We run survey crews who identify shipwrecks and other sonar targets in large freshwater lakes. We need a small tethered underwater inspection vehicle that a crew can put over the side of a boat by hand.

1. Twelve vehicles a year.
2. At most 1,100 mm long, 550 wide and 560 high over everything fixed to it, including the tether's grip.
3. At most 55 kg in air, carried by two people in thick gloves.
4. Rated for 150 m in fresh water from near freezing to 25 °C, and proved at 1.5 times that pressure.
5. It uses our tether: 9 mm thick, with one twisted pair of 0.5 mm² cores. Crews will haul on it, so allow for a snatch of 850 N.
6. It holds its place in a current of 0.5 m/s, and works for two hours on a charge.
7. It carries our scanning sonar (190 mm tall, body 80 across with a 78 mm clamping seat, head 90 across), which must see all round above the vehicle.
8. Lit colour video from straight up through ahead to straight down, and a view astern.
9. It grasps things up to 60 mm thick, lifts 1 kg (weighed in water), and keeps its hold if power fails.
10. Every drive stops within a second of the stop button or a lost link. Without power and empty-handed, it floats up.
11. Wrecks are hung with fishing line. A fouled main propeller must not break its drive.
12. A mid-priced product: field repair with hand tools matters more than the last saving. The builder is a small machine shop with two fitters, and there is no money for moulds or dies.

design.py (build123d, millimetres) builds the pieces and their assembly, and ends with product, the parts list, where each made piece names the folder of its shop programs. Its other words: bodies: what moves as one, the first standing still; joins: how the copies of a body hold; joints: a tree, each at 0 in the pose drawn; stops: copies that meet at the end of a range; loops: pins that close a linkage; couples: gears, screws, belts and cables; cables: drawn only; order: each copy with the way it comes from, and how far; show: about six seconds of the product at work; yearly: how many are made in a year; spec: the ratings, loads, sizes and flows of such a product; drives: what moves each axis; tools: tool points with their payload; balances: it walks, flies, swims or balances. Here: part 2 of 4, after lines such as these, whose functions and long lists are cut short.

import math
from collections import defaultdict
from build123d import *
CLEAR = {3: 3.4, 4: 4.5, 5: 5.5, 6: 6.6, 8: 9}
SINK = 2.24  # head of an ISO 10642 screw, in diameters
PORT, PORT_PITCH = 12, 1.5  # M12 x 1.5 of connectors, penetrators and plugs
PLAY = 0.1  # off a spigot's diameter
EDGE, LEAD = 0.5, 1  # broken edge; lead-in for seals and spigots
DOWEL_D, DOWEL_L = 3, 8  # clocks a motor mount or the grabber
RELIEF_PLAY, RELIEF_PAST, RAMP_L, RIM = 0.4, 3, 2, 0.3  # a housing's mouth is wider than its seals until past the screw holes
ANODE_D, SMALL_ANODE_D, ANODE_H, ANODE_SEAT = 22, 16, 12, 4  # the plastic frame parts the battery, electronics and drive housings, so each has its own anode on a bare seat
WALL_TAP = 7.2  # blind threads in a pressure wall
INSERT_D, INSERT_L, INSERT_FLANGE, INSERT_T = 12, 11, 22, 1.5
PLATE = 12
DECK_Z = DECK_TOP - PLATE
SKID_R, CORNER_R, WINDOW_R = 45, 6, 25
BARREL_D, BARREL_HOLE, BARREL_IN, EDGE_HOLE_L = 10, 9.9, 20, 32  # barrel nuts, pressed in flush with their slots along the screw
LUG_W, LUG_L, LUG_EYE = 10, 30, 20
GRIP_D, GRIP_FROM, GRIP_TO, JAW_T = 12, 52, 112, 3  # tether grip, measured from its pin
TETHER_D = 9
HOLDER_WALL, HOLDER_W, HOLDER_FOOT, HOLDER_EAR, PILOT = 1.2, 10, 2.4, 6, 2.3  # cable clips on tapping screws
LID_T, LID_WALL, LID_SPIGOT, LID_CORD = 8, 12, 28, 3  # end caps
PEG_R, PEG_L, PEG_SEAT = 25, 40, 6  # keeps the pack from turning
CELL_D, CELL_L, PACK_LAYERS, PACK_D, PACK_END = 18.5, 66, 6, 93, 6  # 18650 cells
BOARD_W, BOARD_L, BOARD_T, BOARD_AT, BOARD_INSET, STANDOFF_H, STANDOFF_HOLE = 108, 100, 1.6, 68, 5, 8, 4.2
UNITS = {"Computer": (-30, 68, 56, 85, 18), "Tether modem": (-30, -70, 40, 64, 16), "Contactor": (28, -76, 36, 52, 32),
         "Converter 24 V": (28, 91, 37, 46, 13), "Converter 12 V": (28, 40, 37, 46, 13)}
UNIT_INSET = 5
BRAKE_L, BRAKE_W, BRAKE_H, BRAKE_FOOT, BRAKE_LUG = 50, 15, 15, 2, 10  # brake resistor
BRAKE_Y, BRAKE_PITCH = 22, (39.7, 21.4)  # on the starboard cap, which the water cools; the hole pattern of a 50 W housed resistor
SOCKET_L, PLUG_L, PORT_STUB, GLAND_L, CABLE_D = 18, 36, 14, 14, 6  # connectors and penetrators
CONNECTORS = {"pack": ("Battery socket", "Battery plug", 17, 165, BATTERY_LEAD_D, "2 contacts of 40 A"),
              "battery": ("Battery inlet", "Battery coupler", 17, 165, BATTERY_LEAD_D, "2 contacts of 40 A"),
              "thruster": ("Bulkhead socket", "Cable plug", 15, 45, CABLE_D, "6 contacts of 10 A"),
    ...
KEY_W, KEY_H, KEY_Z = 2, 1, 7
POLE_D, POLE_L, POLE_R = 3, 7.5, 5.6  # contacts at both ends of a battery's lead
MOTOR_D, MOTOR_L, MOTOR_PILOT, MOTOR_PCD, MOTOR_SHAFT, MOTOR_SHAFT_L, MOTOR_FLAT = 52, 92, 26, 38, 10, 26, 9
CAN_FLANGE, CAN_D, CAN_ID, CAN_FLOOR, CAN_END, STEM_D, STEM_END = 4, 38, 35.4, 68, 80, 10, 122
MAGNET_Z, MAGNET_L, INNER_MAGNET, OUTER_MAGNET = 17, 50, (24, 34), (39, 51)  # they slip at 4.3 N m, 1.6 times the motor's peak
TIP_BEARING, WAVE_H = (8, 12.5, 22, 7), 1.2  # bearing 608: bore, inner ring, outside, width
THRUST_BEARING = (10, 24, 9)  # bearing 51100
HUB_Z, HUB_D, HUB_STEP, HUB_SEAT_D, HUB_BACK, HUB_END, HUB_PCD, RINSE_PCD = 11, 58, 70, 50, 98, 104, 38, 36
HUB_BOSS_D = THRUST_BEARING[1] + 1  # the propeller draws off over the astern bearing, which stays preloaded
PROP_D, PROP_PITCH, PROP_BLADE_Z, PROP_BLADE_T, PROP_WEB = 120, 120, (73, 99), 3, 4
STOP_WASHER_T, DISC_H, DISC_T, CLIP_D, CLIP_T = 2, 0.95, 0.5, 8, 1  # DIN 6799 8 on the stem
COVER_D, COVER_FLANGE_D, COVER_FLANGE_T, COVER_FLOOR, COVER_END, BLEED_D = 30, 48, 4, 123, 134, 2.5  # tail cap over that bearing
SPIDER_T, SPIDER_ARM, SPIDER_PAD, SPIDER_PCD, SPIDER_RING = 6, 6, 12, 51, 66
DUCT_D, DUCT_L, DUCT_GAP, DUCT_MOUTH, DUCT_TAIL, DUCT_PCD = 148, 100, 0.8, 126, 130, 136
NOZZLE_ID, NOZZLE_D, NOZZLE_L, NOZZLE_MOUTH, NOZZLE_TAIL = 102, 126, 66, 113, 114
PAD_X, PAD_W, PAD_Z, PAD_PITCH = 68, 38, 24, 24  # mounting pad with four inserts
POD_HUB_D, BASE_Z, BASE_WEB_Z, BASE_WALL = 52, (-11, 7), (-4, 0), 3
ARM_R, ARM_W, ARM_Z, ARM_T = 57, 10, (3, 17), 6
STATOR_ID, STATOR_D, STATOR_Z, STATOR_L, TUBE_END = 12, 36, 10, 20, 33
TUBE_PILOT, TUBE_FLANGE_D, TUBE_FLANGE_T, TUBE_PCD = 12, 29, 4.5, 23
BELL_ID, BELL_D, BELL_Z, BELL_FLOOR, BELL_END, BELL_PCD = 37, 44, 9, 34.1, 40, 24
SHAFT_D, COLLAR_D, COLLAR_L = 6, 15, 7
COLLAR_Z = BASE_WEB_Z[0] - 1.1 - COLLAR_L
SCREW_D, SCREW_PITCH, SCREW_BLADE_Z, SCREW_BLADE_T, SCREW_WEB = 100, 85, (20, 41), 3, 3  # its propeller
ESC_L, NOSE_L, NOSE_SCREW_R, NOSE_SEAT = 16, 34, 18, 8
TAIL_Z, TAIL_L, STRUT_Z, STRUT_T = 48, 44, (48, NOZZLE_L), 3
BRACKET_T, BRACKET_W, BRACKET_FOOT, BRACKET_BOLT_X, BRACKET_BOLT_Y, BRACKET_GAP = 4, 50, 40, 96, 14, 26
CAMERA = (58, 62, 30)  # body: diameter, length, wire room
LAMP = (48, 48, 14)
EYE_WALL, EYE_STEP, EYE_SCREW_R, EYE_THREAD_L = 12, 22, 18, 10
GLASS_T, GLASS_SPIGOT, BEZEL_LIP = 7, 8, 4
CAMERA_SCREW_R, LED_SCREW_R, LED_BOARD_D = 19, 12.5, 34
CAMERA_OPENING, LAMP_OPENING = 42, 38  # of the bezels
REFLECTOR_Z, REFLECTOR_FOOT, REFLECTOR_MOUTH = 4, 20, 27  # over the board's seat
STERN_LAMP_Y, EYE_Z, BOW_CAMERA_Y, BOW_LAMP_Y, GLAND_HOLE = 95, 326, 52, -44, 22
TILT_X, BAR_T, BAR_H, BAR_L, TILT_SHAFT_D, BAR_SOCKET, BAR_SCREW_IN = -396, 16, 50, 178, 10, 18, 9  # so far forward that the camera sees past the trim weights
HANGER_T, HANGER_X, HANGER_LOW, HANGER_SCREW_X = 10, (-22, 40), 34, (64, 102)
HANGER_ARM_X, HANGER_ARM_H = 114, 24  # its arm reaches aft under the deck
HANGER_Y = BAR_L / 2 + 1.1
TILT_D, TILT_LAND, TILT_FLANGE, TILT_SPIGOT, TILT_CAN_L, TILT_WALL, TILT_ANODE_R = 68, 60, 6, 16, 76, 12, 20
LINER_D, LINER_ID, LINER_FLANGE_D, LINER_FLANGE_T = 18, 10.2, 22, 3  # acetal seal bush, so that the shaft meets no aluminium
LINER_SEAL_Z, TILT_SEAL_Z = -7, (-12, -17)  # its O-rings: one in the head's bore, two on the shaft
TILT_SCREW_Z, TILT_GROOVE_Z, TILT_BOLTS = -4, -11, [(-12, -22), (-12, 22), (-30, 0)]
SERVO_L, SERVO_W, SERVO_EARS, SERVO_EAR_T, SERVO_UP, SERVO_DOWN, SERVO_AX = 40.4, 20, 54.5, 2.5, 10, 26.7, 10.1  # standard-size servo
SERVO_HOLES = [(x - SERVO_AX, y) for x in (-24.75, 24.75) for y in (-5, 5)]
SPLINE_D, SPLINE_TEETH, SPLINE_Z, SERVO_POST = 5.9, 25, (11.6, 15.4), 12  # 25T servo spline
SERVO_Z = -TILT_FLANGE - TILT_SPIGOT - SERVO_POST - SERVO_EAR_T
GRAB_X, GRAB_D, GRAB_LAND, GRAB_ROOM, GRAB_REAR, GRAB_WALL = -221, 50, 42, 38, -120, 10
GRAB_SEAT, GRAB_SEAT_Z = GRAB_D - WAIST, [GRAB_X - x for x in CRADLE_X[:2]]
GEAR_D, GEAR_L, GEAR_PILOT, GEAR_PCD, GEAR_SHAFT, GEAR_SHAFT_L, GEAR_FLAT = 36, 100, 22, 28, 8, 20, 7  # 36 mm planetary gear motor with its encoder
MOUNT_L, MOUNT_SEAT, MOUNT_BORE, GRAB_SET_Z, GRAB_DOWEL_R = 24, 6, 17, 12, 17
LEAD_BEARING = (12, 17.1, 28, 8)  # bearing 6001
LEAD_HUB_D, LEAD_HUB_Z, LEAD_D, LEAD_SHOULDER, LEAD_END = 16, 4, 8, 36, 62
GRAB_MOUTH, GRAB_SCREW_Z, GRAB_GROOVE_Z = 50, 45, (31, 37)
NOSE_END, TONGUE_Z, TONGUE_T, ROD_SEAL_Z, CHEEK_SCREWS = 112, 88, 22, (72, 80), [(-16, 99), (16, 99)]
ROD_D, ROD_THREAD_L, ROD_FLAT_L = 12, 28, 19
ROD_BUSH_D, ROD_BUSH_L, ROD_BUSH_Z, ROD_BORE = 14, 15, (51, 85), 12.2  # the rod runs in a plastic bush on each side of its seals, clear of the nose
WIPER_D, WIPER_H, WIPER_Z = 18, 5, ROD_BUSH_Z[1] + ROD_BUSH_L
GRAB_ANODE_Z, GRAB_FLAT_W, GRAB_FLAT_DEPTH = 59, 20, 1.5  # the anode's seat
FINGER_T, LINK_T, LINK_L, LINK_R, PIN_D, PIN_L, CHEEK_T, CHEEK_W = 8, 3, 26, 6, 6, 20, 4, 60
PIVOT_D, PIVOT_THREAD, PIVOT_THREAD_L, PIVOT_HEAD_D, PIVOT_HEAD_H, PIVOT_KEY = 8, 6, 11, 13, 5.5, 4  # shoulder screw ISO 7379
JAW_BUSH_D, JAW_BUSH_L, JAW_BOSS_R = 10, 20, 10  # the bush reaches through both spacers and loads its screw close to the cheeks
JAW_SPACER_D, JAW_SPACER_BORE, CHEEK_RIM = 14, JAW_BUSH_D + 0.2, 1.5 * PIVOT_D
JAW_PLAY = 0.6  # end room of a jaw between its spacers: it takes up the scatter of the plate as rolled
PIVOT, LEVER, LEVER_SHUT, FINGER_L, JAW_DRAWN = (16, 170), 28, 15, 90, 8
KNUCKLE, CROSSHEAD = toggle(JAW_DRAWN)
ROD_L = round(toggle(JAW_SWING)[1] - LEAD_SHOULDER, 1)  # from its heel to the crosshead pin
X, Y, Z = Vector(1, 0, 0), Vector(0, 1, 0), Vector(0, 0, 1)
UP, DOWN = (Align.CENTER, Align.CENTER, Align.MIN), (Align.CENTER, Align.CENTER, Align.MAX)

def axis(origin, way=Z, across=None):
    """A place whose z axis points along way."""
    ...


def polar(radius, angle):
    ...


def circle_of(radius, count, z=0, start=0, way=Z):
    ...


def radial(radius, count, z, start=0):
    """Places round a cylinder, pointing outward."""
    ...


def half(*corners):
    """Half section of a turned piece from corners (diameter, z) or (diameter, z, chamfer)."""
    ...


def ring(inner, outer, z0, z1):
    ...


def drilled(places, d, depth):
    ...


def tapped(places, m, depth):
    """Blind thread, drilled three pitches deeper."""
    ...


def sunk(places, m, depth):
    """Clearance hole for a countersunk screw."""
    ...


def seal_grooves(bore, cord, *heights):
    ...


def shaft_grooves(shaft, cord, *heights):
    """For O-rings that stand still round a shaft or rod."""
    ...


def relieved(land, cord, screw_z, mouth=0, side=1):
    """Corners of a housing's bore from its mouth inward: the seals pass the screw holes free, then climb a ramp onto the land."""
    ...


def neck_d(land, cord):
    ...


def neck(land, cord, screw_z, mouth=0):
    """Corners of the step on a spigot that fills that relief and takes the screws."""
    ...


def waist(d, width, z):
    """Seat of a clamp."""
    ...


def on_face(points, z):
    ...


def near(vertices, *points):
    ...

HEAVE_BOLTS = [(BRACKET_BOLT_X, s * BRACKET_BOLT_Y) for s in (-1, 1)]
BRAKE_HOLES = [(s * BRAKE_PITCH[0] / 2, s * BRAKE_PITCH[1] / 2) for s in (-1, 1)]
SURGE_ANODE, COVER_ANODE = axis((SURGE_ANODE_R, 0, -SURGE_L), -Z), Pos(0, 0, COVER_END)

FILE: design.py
def make_hub_bush():
    """Runs in water on the can, at the hub's mouth, so that the magnets lie between two bearings."""
    bore, outer = CAN_D + 2 * PLAY, OUTER_MAGNET[1] + PLAY + 0.08
    with BuildPart() as bush:
        revolve(half((bore, HUB_Z, EDGE), (outer, HUB_Z), (outer, MAGNET_Z, EDGE), (bore, MAGNET_Z)), Axis.Z)
    return bush.part


BLADE_SLICES = ((0, 0.82, 0.6), (0.15, 0.95, 0.82), (0.3, 0.995, 0.95), (0.5, 1, 1), (0.7, 0.995, 0.95), (0.85, 0.96, 0.82), (1, 0.85, 0.6))  # along, radius, thickness


def blade_plane(share, heights, pitch):
    """Through the axis, so far along the blade's helix; x points outward and y along the axis."""
    rise = heights[1] - heights[0]
    return Plane(Pos(0, 0, heights[0] + share * rise) * Rot(0, 0, 360 * (share - 0.5) * rise / pitch) * Plane.XZ.location)


def blade(hub, diameter, pitch, heights, thickness):
    """One blade of constant pitch, lofted through radial slices; a negative pitch is left-handed."""
    with BuildPart() as foil:
        for share, reach, full in BLADE_SLICES:
            root, tip = hub / 2 - 2, diameter / 2 * reach - 0.2
            near_w, far_w = (full * t / 2 * math.hypot(1, pitch / (2 * math.pi * r)) for r, t in ((root, 1.2 * thickness), (tip, 0.7 * thickness)))
            with BuildSketch(blade_plane(share, heights, pitch)):
                Polygon((root, -near_w), (tip, -far_w), (tip, far_w), (root, near_w), align=None)
        loft()
    return foil.part


def surge_propeller(hand, holes=True):
    end = HUB_BACK + PROP_WEB
    with BuildPart() as propeller:
        revolve(half((HUB_SEAT_D + 0.6, HUB_STEP + 0.5), (HUB_D, HUB_STEP + 0.5), (HUB_D, end, 2), (HUB_BOSS_D, end), (HUB_BOSS_D, HUB_BACK), (HUB_SEAT_D + 0.6, HUB_BACK, 0.8)), Axis.Z)
        with PolarLocations(0, 3, 60):
            add(blade(HUB_D, PROP_D, hand * PROP_PITCH, PROP_BLADE_Z, PROP_BLADE_T))
        if holes:
            drilled(circle_of(HUB_PCD / 2, 3, end), CLEAR[4], PROP_WEB)
            drilled(circle_of(RINSE_PCD / 2, 3, end, 60), CLEAR[3], PROP_WEB)
    return propeller.part


def make_right_propeller():
    return surge_propeller(1)


def make_left_propeller():
    return surge_propeller(-1)


COVER_Z = HUB_BACK + PROP_WEB


def make_tail_cap():
    """Keeps line and grit off the astern bearing; it is centred by the hub's boss, and held by the propeller's screws."""
    seat = COVER_Z + COVER_FLANGE_T
    with BuildPart() as cover:
        revolve(half((HUB_BOSS_D + PLAY, COVER_Z, EDGE), (COVER_FLANGE_D, COVER_Z, EDGE), (COVER_FLANGE_D, seat, EDGE), (COVER_D, seat), (COVER_D, COVER_END, (COVER_D - ANODE_D) / 2),
                     (0, COVER_END), (0, COVER_FLOOR), (HUB_BOSS_D + PLAY, COVER_FLOOR)), Axis.Z)
        drilled(circle_of(HUB_PCD / 2, 3, seat), CLEAR[4], COVER_FLANGE_T)
        drilled(circle_of(RINSE_PCD / 2, 3, seat, 60), CLEAR[3], COVER_FLANGE_T)
        drilled(radial(COVER_D / 2, 2, COVER_FLOOR - BLEED_D, 90), BLEED_D, COVER_D - HUB_BOSS_D)  # it floods and drains here
        tapped([COVER_ANODE], 4, WALL_TAP)
    return cover.part


def make_spider():
    with BuildPart() as spider:
        with BuildSketch() as outline:
            Circle(SPIDER_RING / 2)
            with PolarLocations(DUCT_PCD / 4, 6, 30):
                Rectangle(DUCT_PCD / 2, SPIDER_ARM)
            with PolarLocations(DUCT_PCD / 2, 6, 30):
                Circle(SPIDER_PAD / 2)
            fillet(outline.vertices().filter_by(lambda v: SPIDER_RING / 2 - 1 < math.hypot(v.X, v.Y) < DUCT_PCD / 2 and abs(v.Y) > 1), 3)
            Circle(CAN_D / 2 + 0.15, mode=Mode.SUBTRACT)
        extrude(amount=SPIDER_T)
        drilled(circle_of(DUCT_PCD / 2, 6, SPIDER_T, 30), CLEAR[5], SPIDER_T)
        sunk(circle_of(SPIDER_PCD / 2, 3, SPIDER_T), 4, SPIDER_T)
    return spider.part


def make_surge_nozzle():
    throat = PROP_D + 2 * DUCT_GAP
    with BuildPart() as nozzle:
        with BuildSketch(Plane.XZ) as section:
            Polygon((DUCT_MOUTH / 2, 0), (DUCT_D / 2, 0), (DUCT_D / 2, 0.3 * DUCT_L), (DUCT_TAIL / 2, DUCT_L), (throat / 2 + 1, DUCT_L), (throat / 2, 0.9 * DUCT_L), (throat / 2, 0.1 * DUCT_L), align=None)
            fillet(near(section.vertices(), (DUCT_D / 2, 0.3 * DUCT_L)), 100)
            fillet(near(section.vertices(), (throat / 2, 0.1 * DUCT_L)), 30)
            fillet(near(section.vertices(), (DUCT_D / 2, 0), (DUCT_TAIL / 2, DUCT_L)), 1.5)
        revolve(axis=Axis.Z)
        tapped(circle_of(DUCT_PCD / 2, 6, 0, 30, -Z), 5, 16)
    return nozzle.part


# ---- Flooded thruster
PAD_SCREWS = [axis((PAD_X, s * PAD_PITCH / 2, PAD_Z + k * PAD_PITCH), X) for k in (0, 1) for s in (-1, 1)]
ARM_SCREWS = radial(NOZZLE_D / 2 - 1, 4, sum(ARM_Z) / 2, 45)


def bullet(z, length):
    """Half section of a nose or tail cone."""
    with BuildSketch(Plane.XZ) as section:
        with BuildLine():
            Polyline((0, z + length), (0, z), (POD_HUB_D / 2, z))
            Spline((POD_HUB_D / 2, z), (0.36 * POD_HUB_D, z + 0.58 * length), (0, z + length), tangents=((0, length), (-abs(length), 0.3 * length)))
        make_face()
    return section.sketch


def make_flooded_nozzle():
    with BuildPart() as nozzle:
        with BuildSketch(Plane.XZ) as section:
            Polygon((NOZZLE_MOUTH / 2, 0), (NOZZLE_D / 2, 0), (NOZZLE_D / 2, 0.4 * NOZZLE_L), (NOZZLE_TAIL / 2, NOZZLE_L), (NOZZLE_ID / 2 + 3, NOZZLE_L),
                    (NOZZLE_ID / 2, 0.8 * NOZZLE_L), (NOZZLE_ID / 2, 0.13 * NOZZLE_L), align=None)
            fillet(near(section.vertices(), (NOZZLE_D / 2, 0.4 * NOZZLE_L), (NOZZLE_ID / 2, 0.8 * NOZZLE_L)), 50)
            fillet(near(section.vertices(), (NOZZLE_ID / 2, 0.13 * NOZZLE_L)), 20)
            chamfer(near(section.vertices(), (NOZZLE_D / 2, 0)), 2)
        revolve(axis=Axis.Z)
        with BuildSketch(Plane.YZ.offset(PAD_X)):
            with Locations((0, PAD_Z + PAD_PITCH / 2)):
                RectangleRounded(PAD_W, PAD_W, 7)
        extrude(amount=NOZZLE_ID / 2 + 2 - PAD_X)
        revolve(bullet(TAIL_Z, TAIL_L), Axis.Z)
        with PolarLocations(0, 3, 60):
            with Locations(axis(((POD_HUB_D + NOZZLE_ID) / 4, 0, sum(STRUT_Z) / 2), X, Z)):
                Box(STRUT_Z[1] - STRUT_Z[0], STRUT_T, (NOZZLE_ID - POD_HUB_D) / 2 + 10)
        with PolarLocations(ARM_R + 0.2, 4, 45):
            Box(ARM_W, ARM_W + 0.5, ARM_Z[1], align=(Align.MAX, Align.CENTER, Align.MIN), mode=Mode.SUBTRACT)
        drilled(ARM_SCREWS, 3.2, NOZZLE_D / 2 - ARM_R)
        drilled([screw * Pos(0, 0, 2) for screw in ARM_SCREWS], 7, 2)
        drilled(PAD_SCREWS, 5, 9.5)
    return nozzle.part


TUBE_SCREWS = circle_of(TUBE_PCD / 2, 3, BASE_WEB_Z[0], 90, -Z)


def make_thruster_base():
    inner = POD_HUB_D - 2 * BASE_WALL
    with BuildPart() as arm:
        for radius, (z0, z1) in ((POD_HUB_D / 2 - 2, BASE_Z), (NOZZLE_ID / 2 + 1, ARM_Z)):
            with BuildSketch(Plane.YZ.offset(radius)):
                with Locations((0, (z0 + z1) / 2)):
                    SlotOverall(z1 - z0 - 1, ARM_T, rotation=90)
        loft()
        with Locations((ARM_R, 0, ARM_Z[0])):
            Box(ARM_R - NOZZLE_ID / 2, ARM_W, ARM_Z[1] - ARM_Z[0], align=(Align.MAX, Align.CENTER, Align.MIN))
    with BuildPart() as base:
        revolve(half((inner, BASE_Z[0]), (POD_HUB_D, BASE_Z[0]), (POD_HUB_D, BASE_Z[1]), (inner, BASE_Z[1]), (inner, BASE_WEB_Z[1]), (TUBE_PILOT, BASE_WEB_Z[1]), (TUBE_PILOT, BASE_WEB_Z[0]), (inner, BASE_WEB_Z[0])), Axis.Z)
        with PolarLocations(0, 4, 45):
            add(arm.part)
        with BuildSketch(Plane.XY.offset(BASE_Z[0])):
            with GridLocations(2 * NOSE_SCREW_R + 10, 0, 2, 1):
                SlotCenterToCenter(10, 10)
            Circle(POD_HUB_D / 2 - 1, mode=Mode.INTERSECT)
        extrude(amount=BASE_WEB_Z[1] - BASE_Z[0])
        drilled(circle_of(NOSE_SCREW_R, 2, BASE_Z[0], way=-Z), 4, 8)
        drilled(radial(ARM_R, 4, sum(ARM_Z) / 2, 45), PILOT, 10)
        drilled(radial(POD_HUB_D / 2, 1, COLLAR_Z + COLLAR_L / 2, 90), 3.5, 2 * BASE_WALL)  # way for the collar's key
        drilled([Pos(0, -NOSE_SCREW_R, BASE_WEB_Z[1])], CABLE_D, BASE_WEB_Z[1] - BASE_WEB_Z[0])  # phase wires
        drilled(TUBE_SCREWS, CLEAR[3], BASE_WEB_Z[1] - BASE_WEB_Z[0])
    return base.part


def make_stator_tube():
    """Carries the stator and both bushes, on seats that are turned in one chucking."""
    (foot, web), bush, seat, pilot = BASE_WEB_Z, SHAFT_D + 2, STATOR_ID - 0.05, TUBE_PILOT - 0.05
    with BuildPart() as tube:
        revolve(half((bush, foot, RIM), (pilot, foot, RIM), (pilot, web), (TUBE_FLANGE_D, web, RIM), (TUBE_FLANGE_D, web + TUBE_FLANGE_T, RIM), (STATOR_ID + 4, web + TUBE_FLANGE_T),
                     (STATOR_ID + 4, STATOR_Z), (seat, STATOR_Z), (seat, TUBE_END, RIM), (bush, TUBE_END, RIM)), Axis.Z)
        drilled(circle_of(TUBE_PCD / 2, 3, web + TUBE_FLANGE_T, 90), 3, TUBE_FLANGE_T)
    return tube.part


def make_flooded_propeller():
    end = BELL_END + SCREW_WEB
    with BuildPart() as propeller:
        revolve(half((BELL_D + 0.4, BELL_Z), (POD_HUB_D, BELL_Z), (POD_HUB_D, end, EDGE), (SHAFT_D + 2, end), (SHAFT_D + 2, BELL_END), (BELL_D + 0.4, BELL_END)), Axis.Z)
        with PolarLocations(0, 3, 60):
            add(blade(POD_HUB_D, SCREW_D, SCREW_PITCH, SCREW_BLADE_Z, SCREW_BLADE_T))
        drilled(circle_of(BELL_PCD / 2, 2, end), CLEAR[3], SCREW_WEB)
    return propeller.part


def make_nose_cone():
    with BuildPart() as nose:
        revolve(bullet(0, NOSE_L), Axis.Z)
        drilled(circle_of(NOSE_SCREW_R, 2, NOSE_L), CLEAR[3], NOSE_L)
        with BuildSketch(Plane.XY.offset(NOSE_SEAT)):
            with GridLocations(2 * NOSE_SCREW_R + 10, 0, 2, 1):
                SlotCenterToCenter(10, 6.5)
        extrude(amount=NOSE_L, mode=Mode.SUBTRACT)
    return nose.part


def make_rotor_shaft():
    with BuildPart() as shaft:
        revolve(half((0, COLLAR_Z - 1), (SHAFT_D - 0.03, COLLAR_Z - 1, EDGE), (SHAFT_D - 0.03, BELL_END, EDGE), (0, BELL_END)), Axis.Z)
    return shaft.part


def make_shaft_collar():
    with BuildPart() as collar:
        revolve(half((SHAFT_D, 0, 0.3), (COLLAR_D, 0, EDGE), (COLLAR_D, COLLAR_L, EDGE), (SHAFT_D, COLLAR_L, 0.3)), Axis.Z)
        drilled(radial(COLLAR_D / 2, 1, COLLAR_L / 2, 90), 3, COLLAR_D / 2)
    return collar.part


BRACKET_END = PAD_Z + 2 * PAD_PITCH + 10


def make_thruster_bracket():
    """Its foot lies on z = -BRACKET_GAP; three rows of holes set the thruster at two distances from the plate."""
    foot, back = -BRACKET_GAP, PAD_X + BRACKET_T
    with BuildPart() as bracket:
        with BuildSketch(Plane.XZ) as section:
            Polygon((PAD_X, BRACKET_END), (PAD_X, foot), (PAD_X + BRACKET_FOOT, foot), (PAD_X + BRACKET_FOOT, foot + BRACKET_T), (back, foot + BRACKET_T), (back, BRACKET_END), align=None)
            fillet(near(section.vertices(), (PAD_X, foot)), 2 * BRACKET_T + 1)
            fillet(near(section.vertices(), (back, foot + BRACKET_T)), BRACKET_T + 1)
        extrude(amount=BRACKET_W / 2, both=True)
        fillet(bracket.edges().filter_by(Axis.X).group_by(Axis.Z)[-1] + bracket.edges().filter_by(Axis.Z).group_by(Axis.X)[-1], CORNER_R)
        drilled([axis((back, s * PAD_PITCH / 2, PAD_Z + k * PAD_PITCH), X) for k in range(3) for s in (-1, 1)], CLEAR[4], BRACKET_T)
        drilled(on_face(HEAVE_BOLTS, foot + BRACKET_T), CLEAR[6], BRACKET_T)
    return bracket.part


# ---- Cameras and lamps: a body, a window that plugs it and a threaded bezel
def eye_sizes(kind):
    """Thread, bore and window flange of a camera or lamp."""
    return kind[0] - 2, kind[0] - 12, kind[0] - 6


def eye_body(kind, inner_screws, seat):
    """seat: corners from the bore to the face that carries the board."""
    d, length, room = kind
    thread, bore, _ = eye_sizes(kind)
    root = length - EYE_THREAD_L
    with BuildPart() as body:
        revolve(half((PORT, 0), (d, 0, 1.5), (d, root - 2), (thread - 1.6, root - 2), (thread - 1.6, root), (thread, root), (thread, length, 0.8), (bore, length, LEAD),
                     *seat, (room, length - EYE_STEP, EDGE), (room, EYE_WALL), (PORT, EYE_WALL)), Axis.Z)
        tapped(circle_of(EYE_SCREW_R, 2, 0, 90, -Z), 4, 10.5)
        tapped(inner_screws, 3, 5.5)
    return body.part


def eye_window(kind):
    _, bore, flange = eye_sizes(kind)
    with BuildPart() as pane:
        revolve(half((0, -GLASS_SPIGOT), (bore - PLAY, -GLASS_SPIGOT, EDGE), (bore - PLAY, 0), (flange, 0), (flange, GLASS_T, EDGE), (0, GLASS_T)), Axis.Z)
        seal_grooves(bore, 2, -GLASS_SPIGOT / 2)
    return pane.part


def eye_bezel(kind, opening):
    thread = eye_sizes(kind)[0]
    outer, front, relief = kind[0] + 4, GLASS_T + BEZEL_LIP, GLASS_T - 3.15
    with BuildPart() as bezel:
        revolve(half((thread, -EYE_THREAD_L), (outer, -EYE_THREAD_L, EDGE), (outer, front, 2), (opening, front, 2), (opening, GLASS_T), (thread + 0.4, GLASS_T), (thread + 0.4, relief), (thread, relief)), Axis.Z)
    return bezel.part


CAMERA_SCREWS = circle_of(CAMERA_SCREW_R, 2, CAMERA[1] - EYE_STEP)
LED_SCREWS = circle_of(LED_SCREW_R, 3, LAMP[1] - EYE_STEP)


def make_camera_body():
    return eye_body(CAMERA, CAMERA_SCREWS, [(eye_sizes(CAMERA)[1], CAMERA[1] - EYE_STEP)])


def make_camera_window():
    return eye_window(CAMERA)


def make_camera_bezel():
    return eye_bezel(CAMERA, CAMERA_OPENING)


def make_lamp_body():
    floor, pocket = LAMP[1] - EYE_STEP, LED_BOARD_D + 0.4
    return eye_body(LAMP, LED_SCREWS, [(eye_sizes(LAMP)[1], floor + REFLECTOR_Z), (pocket, floor + REFLECTOR_Z), (pocket, floor)])


def make_lamp_window():
    return eye_window(LAMP)


def make_lamp_bezel():
    return eye_bezel(LAMP, LAMP_OPENING)


REFLECTOR_H = EYE_STEP - GLASS_SPIGOT - REFLECTOR_Z - PLAY


def make_lamp_reflector():
    """A polished cone, shut in between a ledge of the body and the window."""
    outer = eye_sizes(LAMP)[1] - PLAY
    with BuildPart() as reflector:
        revolve(half((REFLECTOR_FOOT, 0), (outer, 0), (outer, REFLECTOR_H, RIM), (REFLECTOR_MOUTH, REFLECTOR_H)), Axis.Z)
    return reflector.part


def make_lamp_board():
    with BuildPart() as board:
        with BuildSketch():
            Circle(LED_BOARD_D / 2)
            with PolarLocations(LED_SCREW_R, 3):
                Circle(1.6, mode=Mode.SUBTRACT)
        extrude(amount=BOARD_T)
    return board.part


# ---- Camera tilt
BAR_SCREW_X = BAR_L / 2 - BAR_SCREW_IN


def make_tilt_bar():
    """Along x, its front face toward +z."""
    with BuildPart() as bar:
        with BuildSketch(Plane.XY.offset(-BAR_T / 2)):
            RectangleRounded(BAR_L, BAR_H, CORNER_R)
            with Locations((BOW_CAMERA_Y, 0), (BOW_LAMP_Y, 0)):
                Circle(GLAND_HOLE / 2, mode=Mode.SUBTRACT)
            with Locations(((BOW_CAMERA_Y + BOW_LAMP_Y) / 2, 0)):
                RectangleRounded(BAR_H, BAR_H - 20, CORNER_R, mode=Mode.SUBTRACT)
        extrude(amount=BAR_T)
        drilled(on_face([(x, s * EYE_SCREW_R) for x in (BOW_CAMERA_Y, BOW_LAMP_Y) for s in (-1, 1)], BAR_T / 2), CLEAR[4], BAR_T)
        drilled([axis((s * BAR_L / 2, 0, 0), s * X) for s in (-1, 1)], TILT_SHAFT_D, BAR_SOCKET + 1)
        drilled([axis((s * BAR_SCREW_X, 0, -BAR_T / 2), -Z) for s in (-1, 1)], CLEAR[4], BAR_T / 2)
    return bar.part


def make_tilt_hanger():
    """About the tilt axis, x aft, y up."""
    top = DECK_Z - EYE_Z
    with BuildPart() as hanger:
        with BuildSketch() as outline:
            with Locations((HANGER_X[0], -HANGER_LOW)):
                Rectangle(HANGER_X[1] - HANGER_X[0], top + HANGER_LOW, align=Align.MIN)
            with Locations((HANGER_X[0], top - HANGER_ARM_H)):
                Rectangle(HANGER_ARM_X - HANGER_X[0], HANGER_ARM_H, align=Align.MIN)
            fillet(outline.vertices().group_by(Axis.Y)[0], WINDOW_R - 5)
            fillet(near(outline.vertices(), (HANGER_X[1], top - HANGER_ARM_H)), CORNER_R)
        extrude(amount=HANGER_T)
        drilled([Pos(0, 0, HANGER_T)], TILT_SHAFT_D + 2, HANGER_T)
        sunk([Pos(-x, y, HANGER_T) for x, y in TILT_BOLTS], 4, HANGER_T)
        tapped([axis((x, top, HANGER_T / 2), Y) for x in HANGER_SCREW_X], 5, 10)
    return hanger.part


def make_tilt_head():
    """About its own axis, the can's mouth on z = 0; the shaft passes SERVO_AX to one side."""
    spigot = TILT_LAND - PLAY
    with BuildPart() as head:
        revolve(half((0, TILT_FLANGE), (TILT_D, TILT_FLANGE, EDGE), (TILT_D, 0, EDGE), *neck(TILT_LAND, 2, TILT_SCREW_Z), (spigot, -TILT_SPIGOT, LEAD), (0, -TILT_SPIGOT)), Axis.Z)
        seal_grooves(TILT_LAND, 2, TILT_GROOVE_Z)
        drilled([Pos(SERVO_AX, 0, TILT_FLANGE)], LINER_FLANGE_D + 1, LINER_FLANGE_T)
        with Locations((SERVO_AX, 0, TILT_FLANGE - LINER_FLANGE_T)):
            CounterSinkHole(LINER_D / 2, LINER_D / 2 + LEAD, TILT_FLANGE + TILT_SPIGOT, 90)
        tapped(radial(neck_d(TILT_LAND, 2) / 2, 3, TILT_SCREW_Z), 3, 6)
        tapped([Pos(x + SERVO_AX, y, TILT_FLANGE) for x, y in TILT_BOLTS], 4, 7.5)
        tapped([axis((x + SERVO_AX, y, -TILT_SPIGOT), -Z) for x, y in SERVO_HOLES], 3, 7)
    return head.part


def make_seal_bush():
    """From the head's outer face, where the hanger shuts its flange in."""
    outer, end = LINER_D + 0.08, -TILT_FLANGE - TILT_SPIGOT
    with BuildPart() as liner:
        revolve(half((LINER_ID, end, RIM), (outer, end, EDGE), (outer, -LINER_FLANGE_T), (LINER_FLANGE_D, -LINER_FLANGE_T), (LINER_FLANGE_D, 0, RIM), (LINER_ID, 0, EDGE)), Axis.Z)
        seal_grooves(LINER_D, 1.5, LINER_SEAL_Z)
        shaft_grooves(TILT_SHAFT_D, 1.5, *TILT_SEAL_Z)
    return liner.part


TILT_ANODE = axis((0, TILT_ANODE_R, -TILT_CAN_L), -Z)


def make_tilt_can():
    floor = TILT_WALL - TILT_CAN_L
    with BuildPart() as can:
        revolve(half((PORT, -TILT_CAN_L), (TILT_D, -TILT_CAN_L, 3), (TILT_D, 0, EDGE), *relieved(TILT_LAND, 2, TILT_SCREW_Z), (TILT_LAND, floor), (PORT, floor)), Axis.Z)
        sunk(radial(TILT_D / 2, 3, TILT_SCREW_Z), 3, TILT_D - TILT_LAND)
        tapped([TILT_ANODE], 4, WALL_TAP)
    return can.part


def spline_points(play=0):
    """The servo's 25-tooth spline."""
    return [polar((SPLINE_D + play) / 2 - 0.3 * (k % 2), k * 180 / SPLINE_TEETH) for k in range(2 * SPLINE_TEETH)]


TILT_SHAFT_END, TILT_SHAFT_FOOT = HANGER_Y + HANGER_T - BAR_L / 2 + BAR_SOCKET, SERVO_Z + SPLINE_Z[0] + 0.8
TILT_CROSS_Z = TILT_SHAFT_END - BAR_SOCKET + BAR_SCREW_IN
SOCKET_DEPTH = SPLINE_Z[1] - SPLINE_Z[0]


def make_tilt_shaft():
    """From the head's outer face."""
    d = TILT_SHAFT_D - 0.03
    with BuildPart() as shaft:
        revolve(half((0, TILT_SHAFT_FOOT), (d, TILT_SHAFT_FOOT, EDGE), (d, TILT_SHAFT_END, EDGE), (0, TILT_SHAFT_END)), Axis.Z)
        with BuildSketch(Plane.XY.offset(TILT_SHAFT_FOOT)):
            Polygon(*spline_points(0.06), align=None)
        extrude(amount=SOCKET_DEPTH, mode=Mode.SUBTRACT)
        drilled([axis((0, 0, TILT_SHAFT_FOOT), -Z)], 5.3, SOCKET_DEPTH + 2)
        drilled(radial(d / 2, 1, TILT_CROSS_Z), 4, d)
    return shaft.part


def make_idler_pin():
    d = TILT_SHAFT_D - 0.03
    with BuildPart() as pin:
        revolve(half((0, 0), (d, 0, EDGE), (d, TILT_SHAFT_END, EDGE), (0, TILT_SHAFT_END)), Axis.Z)
        drilled(radial(d / 2, 1, TILT_CROSS_Z), 4, d)
    return pin.part

# ---- Grabber
def make_grabber_housing():
    floor = GRAB_REAR + GRAB_WALL
    with BuildPart() as housing:
        revolve(half((PORT, GRAB_REAR), (GRAB_D, GRAB_REAR, 3), (GRAB_D, GRAB_MOUTH, EDGE), *relieved(GRAB_LAND, 2, GRAB_SCREW_Z, GRAB_MOUTH),
                     (GRAB_LAND, 0), (GRAB_ROOM, 0, EDGE), (GRAB_ROOM, floor), (PORT, floor)), Axis.Z)
        waist(GRAB_SEAT, PLATE, GRAB_SEAT_Z[1])
        sunk(radial(GRAB_D / 2, 3, GRAB_SCREW_Z, 90), 4, GRAB_D - GRAB_LAND)
    return housing.part


def make_gear_mount():
    pilot, outer = GEAR_PILOT + PLAY, GRAB_LAND - PLAY
    with BuildPart() as mount:
        revolve(half((pilot, 0, EDGE), (outer, 0, EDGE), (outer, MOUNT_L, EDGE), (MOUNT_BORE + 3, MOUNT_L), (MOUNT_BORE + 3, MOUNT_L - 1), (MOUNT_BORE, MOUNT_L - 1), (MOUNT_BORE, 3), (pilot, 3)), Axis.Z)
        drilled(circle_of(GEAR_PCD / 2, 4, MOUNT_L, 45), CLEAR[3], MOUNT_L)
        drilled(circle_of(GEAR_PCD / 2, 4, MOUNT_L, 45), 6, MOUNT_L - MOUNT_SEAT)
        drilled(radial(outer / 2, 1, GRAB_SET_Z), CLEAR[4], outer / 2)  # way for the set screw
        drilled([Pos(0, GRAB_DOWEL_R, MOUNT_L)], DOWEL_D, DOWEL_L / 2 + 2)
    return mount.part


CIRCLIP_Z, CIRCLIP_GROOVE = MOUNT_L + LEAD_BEARING[3], (11.5, 1.1)  # DIN 471 12 x 1


def make_lead_screw():
    seat, hole, relief = LEAD_BEARING[0], GEAR_SHAFT_L + 1, LEAD_SHOULDER + 2.65
    with BuildPart() as screw:
        revolve(half((GEAR_SHAFT + 0.02, LEAD_HUB_Z, EDGE), (LEAD_HUB_D, LEAD_HUB_Z, EDGE), (LEAD_HUB_D, MOUNT_L), (seat, MOUNT_L), (seat, LEAD_SHOULDER, EDGE), (LEAD_D - 2, LEAD_SHOULDER),
                     (LEAD_D - 2, relief), (LEAD_D, relief), (LEAD_D, LEAD_END, 0.9), (0, LEAD_END), (0, hole), (GEAR_SHAFT + 0.02, hole)), Axis.Z)
        revolve(ring(CIRCLIP_GROOVE[0], seat + 1, CIRCLIP_Z, CIRCLIP_Z + CIRCLIP_GROOVE[1]), Axis.Z, mode=Mode.SUBTRACT)
        drilled(radial(LEAD_HUB_D / 2, 1, GRAB_SET_Z), 4, LEAD_HUB_D / 2)
    return screw.part


GRAB_ANODE = radial(GRAB_D / 2 - GRAB_FLAT_DEPTH, 1, GRAB_ANODE_Z, 270)[0]
ROD_SEATS = ROD_BUSH_Z[0] + ROD_BUSH_L, ROD_BUSH_Z[1]  # shoulders on which the two bushes stop


def make_grabber_nose():
    spigot, seat, (inner, outer) = GRAB_LAND - PLAY, LEAD_BEARING[2], ROD_SEATS
    with BuildPart() as nose:
        revolve(half((seat, MOUNT_L, EDGE), (spigot, MOUNT_L, LEAD), *neck(GRAB_LAND, 2, GRAB_SCREW_Z, GRAB_MOUTH)[::-1], (GRAB_D, GRAB_MOUTH, EDGE), (GRAB_D, NOSE_END, LEAD),
                     (WIPER_D, NOSE_END, EDGE), (WIPER_D, WIPER_Z), (ROD_BUSH_D, WIPER_Z, RIM), (ROD_BUSH_D, outer), (ROD_BORE, outer), (ROD_BORE, inner), (ROD_BUSH_D, inner),
                     (ROD_BUSH_D, LEAD_SHOULDER + 1, RIM), (seat - 4, LEAD_SHOULDER + 1), (seat - 4, CIRCLIP_Z), (seat, CIRCLIP_Z)), Axis.Z)
        seal_grooves(GRAB_LAND, 2, *GRAB_GROOVE_Z)
        shaft_grooves(ROD_D, 2, *ROD_SEAL_Z)
        with Locations(*[(0, s * (TONGUE_T + GRAB_D) / 2, TONGUE_Z) for s in (-1, 1)]):
            Box(GRAB_D, GRAB_D, NOSE_END - TONGUE_Z, align=UP, mode=Mode.SUBTRACT)
        drilled([axis((x, TONGUE_T / 2, z), Y) for x, z in CHEEK_SCREWS], CLEAR[5], TONGUE_T)
        tapped(radial(neck_d(GRAB_LAND, 2) / 2, 3, GRAB_SCREW_Z, 90), 4, 10)
        waist(GRAB_SEAT, PLATE, GRAB_SEAT_Z[0])
        drilled(radial(GRAB_SEAT / 2, 1, GRAB_SEAT_Z[0], 90), DOWEL_D, DOWEL_L / 2)  # sets the plane of the jaws
        drilled([axis((0, GRAB_DOWEL_R, MOUNT_L), -Z)], DOWEL_D + 0.1, DOWEL_L / 2 + 0.5)
        with Locations(GRAB_ANODE):
            Box(GRAB_FLAT_W, GRAB_D, 2 * GRAB_FLAT_DEPTH, align=UP, mode=Mode.SUBTRACT)
        tapped([GRAB_ANODE], 4, WALL_TAP)
    return nose.part


def make_pushrod():
    """From its heel."""
    d, end = ROD_D - 0.03, ROD_L + LINK_R
    with BuildPart() as rod:
        revolve(half((0, 0), (d, 0, LEAD), (d, end, LEAD), (0, end)), Axis.Z)
        tapped([axis((0, 0, 0), -Z)], LEAD_D, ROD_THREAD_L)
        with Locations(*[(0, s * (FINGER_T + ROD_D) / 2, end) for s in (-1, 1)]):
            Box(ROD_D, ROD_D, ROD_FLAT_L, align=DOWN, mode=Mode.SUBTRACT)
        drilled([axis((0, FINGER_T / 2, ROD_L), Y)], PIN_D, FINGER_T)
    return rod.part


HEEL = polar(LEVER, LEVER_SHUT - 90)
TEETH, TOOTH_L, TOOTH_H, PALM = 2, 6, 3, 2  # so few that a 60 mm round passes them into the hollow


def make_jaw():
    """About its pivot, drawn shut: the finger points along +y and its teeth end on x = -PIVOT[0]."""
    face, root = -PIVOT[0], FINGER_L - TEETH * TOOTH_L
    teeth = [point for k in range(TEETH) for point in ((face + TOOTH_H, FINGER_L - (k + 0.5) * TOOTH_L - 1), (face, FINGER_L - (k + 1) * TOOTH_L), (face, FINGER_L - (k + 1) * TOOTH_L - 1))]
    with BuildPart() as jaw:
        with BuildSketch():
            with BuildLine():
                Polyline((face + 9, FINGER_L), (face, FINGER_L), (face, FINGER_L - 1), *teeth)
                ThreePointArc(teeth[-1], (PALM, 0.6 * root), (-LINK_R - 2, 10))
                Polyline((-LINK_R - 2, 10), (-LINK_R - 2, 0), (JAW_BOSS_R, 0))
                ThreePointArc((JAW_BOSS_R, 0), (PALM + 14, 0.65 * root), (face + 9, FINGER_L))
            make_face()
            Circle(JAW_BOSS_R)
            SlotCenterPoint((HEEL[0] / 2, HEEL[1] / 2), HEEL, 2 * LINK_R + 2)
        extrude(amount=FINGER_T)
        drilled([Pos(0, 0, FINGER_T)], JAW_BUSH_D, FINGER_T)
        drilled([Pos(*HEEL, FINGER_T)], PIN_D, FINGER_T)
    return jaw.part


def make_toggle_link():
    with BuildPart() as link:
        with BuildSketch():
            with Locations((LINK_L / 2, 0)):
                SlotCenterToCenter(LINK_L, 2 * LINK_R)
        extrude(amount=LINK_T)
        drilled(on_face([(0, 0), (LINK_L, 0)], LINK_T), PIN_D + 0.1, LINK_T)
    return link.part


PIVOTS = [(s * PIVOT[0], PIVOT[1]) for s in (-1, 1)]


def make_cheek():
    side, front = PIVOT[0] + CHEEK_RIM, PIVOT[1] + CHEEK_RIM
    with BuildPart() as cheek:
        with BuildSketch() as outline:
            Polygon((-GRAB_D / 2, TONGUE_Z + 1), (GRAB_D / 2, TONGUE_Z + 1), (CHEEK_W / 2, KNUCKLE[1]), (side, front), (-side, front), (-CHEEK_W / 2, KNUCKLE[1]), align=None)
            fillet(outline.vertices(), CORNER_R)
        extrude(amount=CHEEK_T)
        drilled(on_face(CHEEK_SCREWS, CHEEK_T), CLEAR[5], CHEEK_T)
        drilled(on_face(PIVOTS, CHEEK_T), PIVOT_D, CHEEK_T)
    return cheek.part


SPACER_T = (TONGUE_T - FINGER_T - JAW_PLAY) / 2


def make_jaw_spacer():
    with BuildPart() as spacer:
        revolve(half((JAW_SPACER_BORE, 0), (JAW_SPACER_D, 0, EDGE), (JAW_SPACER_D, SPACER_T, EDGE), (JAW_SPACER_BORE, SPACER_T)), Axis.Z)
    return spacer.part


def make_link_spacer():
    with BuildPart() as spacer:
        revolve(half((PIN_D + 0.2, 0), (2 * LINK_R, 0), (2 * LINK_R, LINK_T, EDGE), (PIN_D + 0.2, LINK_T)), Axis.Z)
    return spacer.part


# ---- Standard parts
KEY = {3: 2.5, 4: 3, 5: 4, 6: 5, 8: 6}
CAP_HEAD, BUTTON_HEAD = {3: 5.5, 4: 7, 5: 8.5, 6: 10}, {3: 5.7, 4: 7.6, 6: 10.5, 8: 14}
NUTS = {5: (8, 4.7, 6.2), 6: (10, 5.2, 7)}  # across flats, hexagon's height, whole height


def hexagon(flats, z0, z1, mode=Mode.ADD):
    with BuildSketch(Plane.XY.offset(z0)) as section:
        RegularPolygon(flats / 2, 6, major_radius=False)
    extrude(section.sketch, amount=z1 - z0, mode=mode)


def make_cap_screw(m, length):
    with BuildPart() as screw:
        revolve(half((0, -length), (m, -length, 0.12 * m), (m, 0), (CAP_HEAD[m], 0), (CAP_HEAD[m], m, 0.1 * m), (0, m)), Axis.Z)
        hexagon(KEY[m], 0.45 * m, m, Mode.SUBTRACT)
    return screw.part


def make_button_screw(m, length):
    head, high = BUTTON_HEAD[m], 0.55 * m
    with BuildPart() as screw:
        with BuildSketch(Plane.XZ):
            with BuildLine():
                Polyline((0.2 * head, high), (0, high), (0, -length), (0.4 * m, -length), (m / 2, 0.1 * m - length), (m / 2, 0), (head / 2, 0), (head / 2, 0.15 * high))
                RadiusArc((head / 2, 0.15 * high), (0.2 * head, high), -0.6 * head)
            make_face()
        revolve(axis=Axis.Z)
        hexagon(0.6 * m, 0.3 * high, high, Mode.SUBTRACT)
    return screw.part


def make_flange_screw(length):
    """ISO 7380-2, M6."""
    with BuildPart() as screw:
        add(make_button_screw(6, length))
        Cylinder(13.6 / 2, 1, align=UP)
        hexagon(KEY[5], 1, 4, Mode.SUBTRACT)
    return screw.part


def make_sunk_screw(m, length):
    with BuildPart() as screw:
        revolve(half((0, -length), (m, -length, 0.1 * m), (m, (1 - SINK) * m / 2), (SINK * m, 0), (0, 0)), Axis.Z)
        hexagon(0.63 * m, -0.45 * m, 0, Mode.SUBTRACT)
    return screw.part


def make_set_screw(m, length):
    with BuildPart() as screw:
        revolve(half((0, -length), (m, -length, 0.12 * m), (m, 0), (0, 0)), Axis.Z)
        hexagon(m / 2, -0.4 * length, 0, Mode.SUBTRACT)
    return screw.part


def make_tapping_screw():
    with BuildPart() as screw:
        revolve(half((0, -13), (0.6, -13), (2.9, -10.7), (2.9, 0), (5.5, 0), (5.5, 2.4, 1), (0, 2.4)), Axis.Z)
        with Locations((0, 0, 2.4), Location((0, 0, 2.4), (0, 0, 90))):
            Box(3, 0.7, 1.4, align=DOWN, mode=Mode.SUBTRACT)
    return screw.part


def make_lock_nut(m):
    flats, high, whole = NUTS[m]
    with BuildPart() as nut:
        hexagon(flats, 0, high)
        revolve(half((0, high), (0.94 * flats, high), (0.8 * flats, whole), (0, whole)), Axis.Z)
        drilled([Pos(0, 0, whole)], m, whole)
    return nut.part


def make_ring(inner, outer, height, z=0):
    """Washers, inserts, bushes and ring magnets."""
    with BuildPart() as part:
        revolve(ring(inner, outer, z, z + height), Axis.Z)
    return part.part


def bearing_ring(bearing, outside):
    """The inner ring with its raceway, or the outer ring with its shields and its balls as one round"""
    bore, between, outer, width = bearing
    ball = 0.29 * (outer - bore)
    with BuildPart() as race:
        revolve(ring(between + PLAY, outer, 0, width) if outside else ring(bore, between, 0, width), Axis.Z)
        with Locations((0, 0, width / 2)):
            Torus((bore + outer) / 4, ball / 2 + (0 if outside else 0.03), mode=Mode.ADD if outside else Mode.SUBTRACT)
    return race.part


def make_o_ring(bore, cord):
    with BuildPart() as seal:
        Torus((bore + cord) / 2, cord / 2)
    return seal.part


def make_dowel(d, length):
    with BuildPart() as pin:
        revolve(half((0, 0), (d, 0, d / 10), (d, length, d / 10), (0, length)), Axis.Z)
    return pin.part


def make_bush(bore, length, flange):
    with BuildPart() as bush:
        revolve(half((bore, 1 - length), (bore + 2, 1 - length, 0.3), (bore + 2, 0), (flange, 0), (flange, 1), (bore, 1, 0.3)), Axis.Z)
    return bush.part


def make_barrel_nut():
    with BuildPart() as barrel:
        revolve(half((0, -PLATE), (BARREL_D, -PLATE, EDGE), (BARREL_D, 0, EDGE), (0, 0)), Axis.Z)
        drilled([axis((BARREL_D, 0, -PLATE / 2), X)], 6, 2 * BARREL_D)
        Box(2 * BARREL_D, 1.5, 3, mode=Mode.SUBTRACT)
    return barrel.part


def make_flanged_insert():
    with BuildPart() as insert:
        revolve(half((8, -INSERT_L), (INSERT_D, -INSERT_L, EDGE), (INSERT_D, 0), (INSERT_FLANGE, 0), (INSERT_FLANGE, INSERT_T), (8, INSERT_T)), Axis.Z)
    return insert.part


def make_servo_post():
    with BuildPart() as post:
        hexagon(5.5, 0, SERVO_POST)
        Cylinder(1.5, 6, align=DOWN)
        drilled([Pos(0, 0, SERVO_POST)], 3, 7)
    return post.part


SHOULDER_L = TONGUE_T + 2 * CHEEK_T


def make_shoulder_screw():
    shank, top = PIVOT_D - 0.03, SHOULDER_L + PIVOT_HEAD_H
    with BuildPart() as screw:
        revolve(half((0, -PIVOT_THREAD_L), (PIVOT_THREAD, -PIVOT_THREAD_L, EDGE), (PIVOT_THREAD, 0), (shank, 0), (shank, SHOULDER_L), (PIVOT_HEAD_D, SHOULDER_L),
                     (PIVOT_HEAD_D, top, EDGE), (0, top)), Axis.Z)
        hexagon(PIVOT_KEY, top - 3.3, top, Mode.SUBTRACT)
    return screw.part


def make_e_clip():
    with BuildPart() as clip:
        with BuildSketch():
            Circle(CLIP_D)
            Circle(CLIP_D / 2, mode=Mode.SUBTRACT)
            Rectangle(CLIP_D, 0.82 * CLIP_D, align=(Align.MAX, Align.CENTER), mode=Mode.SUBTRACT)
        extrude(amount=CLIP_T)
    return clip.part


def make_circlip():
    inner = CIRCLIP_GROOVE[0] / 2
    with BuildPart() as clip:
        with BuildSketch():
            Circle(inner + 1.8)
            with Locations((0, -inner - 1)):
                RectangleRounded(10, 4, 1.5)
            Circle(inner, mode=Mode.SUBTRACT)
            Rectangle(3.3, 2 * inner, align=(Align.CENTER, Align.MAX), mode=Mode.SUBTRACT)
        extrude(amount=1)
    return clip.part


def make_disc_spring(outer, inner, thickness, height):
    """At its fitted height."""
    with BuildPart() as disc:
        revolve(half((outer, 0), (outer, thickness), (inner, height), (inner, height - thickness)), Axis.Z)
    return disc.part


def make_clinch_nut():
    with BuildPart() as nut:
        revolve(half((3, -0.9), (STANDOFF_HOLE, -0.9), (STANDOFF_HOLE, 0), (6.3, 0), (6.3, 1.5), (3, 1.5)), Axis.Z)
    return nut.part


def make_rod_wiper():
    """Its lip points outward, and is drawn 0.1 into the rod."""
    lip = ROD_D - 2 * PLAY
    with BuildPart() as wiper:
        revolve(half((ROD_D + 1, 0), (WIPER_D, 0, RIM), (WIPER_D, 3.5), (ROD_D + 2.5, 3.5), (lip + 1, WIPER_H), (lip, WIPER_H), (ROD_D + 1, 3)), Axis.Z)
    return wiper.part


def make_wave_washer():
    def rim(d):
        rise = (WAVE_H - 0.1) / 2  # drawn 0.2 into its seat; free, it stands 1 higher than its room
        return Edge.make_spline([(*polar(d / 2, a), rise + rise * math.cos(math.radians(3 * a))) for a in range(0, 360, 10)], periodic=True)

    with BuildPart() as washer:
        extrude(Face.make_surface_from_curves(rim(17.8), rim(21.6)), amount=0.3, dir=Z)
    return washer.part


def make_thrust_balls():
    """Housing washer and caged balls of a 51100, which turn with the magnet hub."""
    bore, outer, high = THRUST_BEARING
    with BuildPart() as balls:
        revolve(ring(bore + 1, outer, high - 2.5, high), Axis.Z)
        revolve(ring(bore + 1.5, outer - 1, high / 2 - 0.5, high / 2 + 0.5), Axis.Z)
        with Locations(*circle_of((bore + outer) / 4, 10, high / 2 + 0.2)):
            Sphere(2.2)
    return balls.part


# ---- Connectors and penetrators
def connector_keys(service, width, mode):
    _, _, shell, angle, *_ = CONNECTORS[service]
    with Locations(*[Rot(0, 0, turn) * Pos(shell / 2, 0, KEY_Z) for turn in (0, angle)]):
        Box(2 * KEY_H + width - KEY_W, width, SOCKET_L - KEY_Z, align=UP, mode=mode)


def poles(way, female):
    """The two contacts of a battery connector: pins that stand from its face toward way, or the holes that take such pins."""
    with Locations(*circle_of(POLE_R, 2, SOCKET_L, 90, way)):
        Cylinder(POLE_D / 2, POLE_L + (EDGE if female else 0), align=UP, mode=Mode.SUBTRACT if female else Mode.ADD)


def make_bulkhead_socket(service):
    shell = CONNECTORS[service][2]
    with BuildPart() as socket:
        revolve(half((0, -PORT_STUB), (PORT, -PORT_STUB, EDGE), (PORT, 0), (shell, 0), (shell, SOCKET_L, EDGE), (0, SOCKET_L)), Axis.Z)
        hexagon(18, 0, 5)
        connector_keys(service, KEY_W + 2 * PLAY, Mode.SUBTRACT)
    return socket.part


def make_cable_plug(service):
    _, _, shell, _, cable, _ = CONNECTORS[service]
    bore, sleeve = shell - 0.4, shell + 4
    with BuildPart() as plug:
        revolve(half((bore, KEY_Z), (sleeve, KEY_Z, EDGE), (sleeve, SOCKET_L + 6, LEAD), (shell, SOCKET_L + 6), (11, PLUG_L), (cable, PLUG_L), (cable, SOCKET_L), (bore, SOCKET_L)), Axis.Z)
        connector_keys(service, KEY_W, Mode.ADD)
    return plug.part


def make_battery_socket():
    with BuildPart() as socket:
        add(make_bulkhead_socket("pack"))
        poles(-Z, female=True)
    return socket.part


def make_battery_plug():
    with BuildPart() as plug:
        add(make_cable_plug("pack"))
        poles(-Z, female=False)
    return plug.part


def make_battery_inlet():
    with BuildPart() as inlet:
        add(make_bulkhead_socket("battery"))
        poles(Z, female=False)
    return inlet.part


def make_battery_coupler():
    with BuildPart() as coupler:
        add(make_cable_plug("battery"))
        poles(Z, female=True)
    return coupler.part


def make_isolating_plug():
    with BuildPart() as plug:
        add(make_cable_plug("isolator"))
        with Locations(axis((0, 0, PLUG_L + 4), X)):
            Torus(7, 2.5)
    return plug.part


def make_penetrator():
    """A compression gland: it turns freely round the cable until its cap nut squeezes the seal onto the jacket; body, seal and nut as one"""
    with BuildPart() as gland:
        revolve(half((0, -10), (PORT, -10, EDGE), (PORT, 0), (PORT + 1, 0), (PORT + 1, GLAND_L, LEAD), (0, GLAND_L)), Axis.Z)
        hexagon(16, 0, 5)
        hexagon(15, 6.5, GLAND_L - 1.5)
        drilled([Pos(0, 0, GLAND_L)], CABLE_D + 0.2, GLAND_L + 10)
    return gland.part


def port_fitting(height, hole=0):
    with BuildPart() as fitting:
        revolve(half((0, -LID_WALL), (PORT, -LID_WALL, EDGE), (PORT, 0), (14, 0), (14, height, LEAD), (0, height)), Axis.Z)
        hexagon(17, 0, 5)
        if hole:
            drilled([Pos(0, 0, height)], hole, 3)
    return fitting.part


def make_vent_plug():
    return port_fitting(9)


def make_relief_valve():
    return port_fitting(16, 8)


def make_depth_sensor():
    return port_fitting(8, 4)


def make_anode(d):
    with BuildPart() as anode:
        revolve(half((CLEAR[4], 0), (d, 0), (d, ANODE_H, 3), (8, ANODE_H), (8, ANODE_SEAT), (CLEAR[4], ANODE_SEAT)), Axis.Z)
    return anode.part


def clip_centre(d):
    """Of the cable in a clip: beside the screw, and off the plate."""
    return d / 2 + HOLDER_EAR, d / 2 + HOLDER_WALL


def make_cable_clip(d):
    """Screwed down on z = 0; the cable runs along y and snaps in from above."""
    beside, off = clip_centre(d)
    with BuildPart() as clip:
        with BuildSketch(Plane.XZ):
            with Locations((-HOLDER_W / 2, 0)):
                Rectangle(HOLDER_W / 2 + beside + d / 4, HOLDER_FOOT, align=Align.MIN)
            with Locations((beside, off)):
                Circle(off - PLAY)
                Circle(d / 2, mode=Mode.SUBTRACT)
                Rectangle(0.75 * d, d, align=(Align.CENTER, Align.MIN), mode=Mode.SUBTRACT)
        extrude(amount=HOLDER_W / 2, both=True)
        drilled([Pos(0, 0, HOLDER_FOOT)], CLEAR[3], HOLDER_FOOT)
    return clip.part


def make_tether_grip():
    """Woven sleeve on two bail wires and a jaw; along z from the jaw's pin."""
    span = LUG_W / 2 + JAW_T / 2
    with BuildPart() as grip:
        with BuildSketch(*[Plane.YZ.offset(x) for x in (LUG_W / 2, -LUG_W / 2 - JAW_T)]):
            with Locations((0, 4)):
                SlotOverall(22, 14, rotation=90)
            Circle(CLEAR[6] / 2, mode=Mode.SUBTRACT)
        extrude(amount=JAW_T)
        with Locations((span, 0, 12), (-span, 0, 12)):
            Cylinder(1.2, GRIP_FROM - 6, align=UP)
        revolve(half((TETHER_D, GRIP_FROM), (GRIP_D + 2, GRIP_FROM), (GRIP_D + 2, GRIP_FROM + 8), (GRIP_D, GRIP_FROM + 12), (GRIP_D - 1, GRIP_TO), (TETHER_D, GRIP_TO)), Axis.Z)
    return grip.part


# ---- Bought units
PACK_L = PACK_LAYERS * CELL_L + 2 * PACK_END + 8


def make_battery_pack():
    """Six layers of thirteen cells between two end discs, the front one with its protection board and fuse."""
    with BuildPart() as pack:
        with BuildSketch(Plane.XY.offset(-PACK_L / 2)):
            Circle((PACK_D - CELL_D) / 2 - 3)
            with PolarLocations((PACK_D - CELL_D) / 2 - 2, 10):
                Circle(CELL_D / 2)
        extrude(amount=PACK_L)
        for layer in range(PACK_LAYERS + 1):
            z = PACK_END - PACK_L / 2 + layer * CELL_L
            revolve(ring(0, PACK_D, z - (PACK_END if layer == 0 else 1), PACK_L / 2 if layer == PACK_LAYERS else z + 1), Axis.Z)
        drilled([axis((0, PEG_R, -PACK_L / 2), -Z)], PIN_D + 0.4, PEG_SEAT + 2)
    return pack.part


def make_unit(name):
    """A module that hangs under the tray: a base with two tapped holes, and its case."""
    _, _, width, length, height = UNITS[name]
    with BuildPart() as unit:
        Box(width, length, 6, align=UP)
        fillet(unit.edges().filter_by(Axis.Z), 2)
        Box(width - 4, length - 4 * UNIT_INSET, height, align=UP)
        chamfer(unit.edges().group_by(Axis.Z)[-1], LEAD)
        drilled([axis((0, s * (length / 2 - UNIT_INSET), 0), -Z) for s in (-1, 1)], 3, 6)
    return unit.part


def make_brake_resistor():
    """A wire-wound resistor in an aluminium case, with two feet and a solder lug at each end."""
    with BuildPart() as resistor:
        Box(BRAKE_L, BRAKE_W, BRAKE_H, align=UP)
        chamfer(resistor.edges().filter_by(Axis.X).group_by(Axis.Z)[-1], 3)
        with Locations(*BRAKE_HOLES):
            Box(BRAKE_L - BRAKE_PITCH[0], 7, BRAKE_FOOT, align=UP)
        with Locations(axis((0, 0, BRAKE_H / 2), X)):
            Cylinder(1, BRAKE_L + 2 * BRAKE_LUG)
        drilled(on_face(BRAKE_HOLES, BRAKE_FOOT), 3.2, BRAKE_FOOT)
    return resistor.part


def make_camera_module():
    with BuildPart() as module:
        Cylinder(CAMERA_SCREW_R + 3.5, BOARD_T, align=UP)
        Box(18, 18, 6, align=UP)
        revolve(half((0, 0), (14, 0), (14, 13, LEAD), (9, 13), (7, 12), (0, 12)), Axis.Z)
        drilled(circle_of(CAMERA_SCREW_R, 2, BOARD_T), CLEAR[3], BOARD_T)
    return module.part


def gear_motor(d, length, pilot, pcd, m, shaft):
    with BuildPart() as motor:
        revolve(half((0, -length), (d, -length, LEAD), (d, 0, EDGE), (pilot, 0), (pilot, 2.5), (shaft + 0.2, 2.5), (shaft + 0.2, -7), (0, -7)), Axis.Z)
        revolve(ring(d - 1, d + 1, -length / 3 - EDGE, -length / 3), Axis.Z, mode=Mode.SUBTRACT)  # joint of gearbox and motor
        drilled(circle_of(pcd / 2, 4, 0, 45), m, 7.5)
    return motor.part


def motor_shaft(d, length, flat):
    with BuildPart() as shaft:
        revolve(half((0, -7), (d, -7), (d, length, EDGE), (0, length)), Axis.Z)
        with Locations((flat, 0, length)):
            Box(d, d, 0.75 * length, align=DOWN, mode=Mode.SUBTRACT)
    return shaft.part


def make_surge_motor():
    return gear_motor(MOTOR_D, MOTOR_L, MOTOR_PILOT, MOTOR_PCD, 4, MOTOR_SHAFT)


def make_surge_motor_shaft():
    return motor_shaft(MOTOR_SHAFT, MOTOR_SHAFT_L, MOTOR_FLAT)


def make_grabber_motor():
    return gear_motor(GEAR_D, GEAR_L, GEAR_PILOT, GEAR_PCD, 3, GEAR_SHAFT)


def make_grabber_motor_shaft():
    return motor_shaft(GEAR_SHAFT, GEAR_SHAFT_L, GEAR_FLAT)


def make_stator():
    with BuildPart() as stator:
        with BuildSketch():
            Circle(STATOR_D / 2)
            with PolarLocations(STATOR_D / 2, 9):
                SlotOverall(STATOR_D / 2, 2.5, mode=Mode.SUBTRACT)
            Circle(STATOR_ID / 2, mode=Mode.SUBTRACT)
        extrude(amount=STATOR_L)
        for z in (-2.5, STATOR_L):
            revolve(ring(STATOR_ID + 8, STATOR_D - 3, z, z + 2.5), Axis.Z)  # winding heads
    return stator.part


def make_magnet_bell():
    with BuildPart() as bell:
        revolve(half((BELL_ID, BELL_Z), (BELL_D, BELL_Z), (BELL_D, BELL_END, EDGE), (SHAFT_D, BELL_END), (SHAFT_D, BELL_FLOOR), (BELL_ID, BELL_FLOOR)), Axis.Z)
        drilled(circle_of(BELL_PCD / 2, 2, BELL_END), 3, BELL_END - BELL_FLOOR)
    return bell.part


def make_thruster_controller():
    with BuildPart() as controller:
        revolve(half((0, -ESC_L), (POD_HUB_D, -ESC_L, EDGE), (POD_HUB_D, 0, EDGE), (COLLAR_D + 4, 0), (COLLAR_D + 4, -4), (0, -4)), Axis.Z)
        drilled(circle_of(NOSE_SCREW_R, 2), CLEAR[3], ESC_L)
    return controller.part


def make_servo():
    with BuildPart() as case:
        with Locations((-SERVO_AX, 0, -SERVO_DOWN)):
            Box(SERVO_L, SERVO_W, SERVO_UP + SERVO_DOWN, align=UP)
        with Locations((-SERVO_AX, 0, 0)):
            Box(SERVO_EARS, SERVO_W, SERVO_EAR_T, align=UP)
        fillet(case.edges().filter_by(Axis.Z).filter_by(lambda e: abs(e.center().X + SERVO_AX) > SERVO_L / 2 + 1), 1.6)
        Cylinder(6.5, SPLINE_Z[0], align=UP)
        drilled([Pos(0, 0, SPLINE_Z[0])], SPLINE_D + 0.4, 2)
        drilled(on_face(SERVO_HOLES, SERVO_EAR_T), 4.4, SERVO_EAR_T)
    return case.part
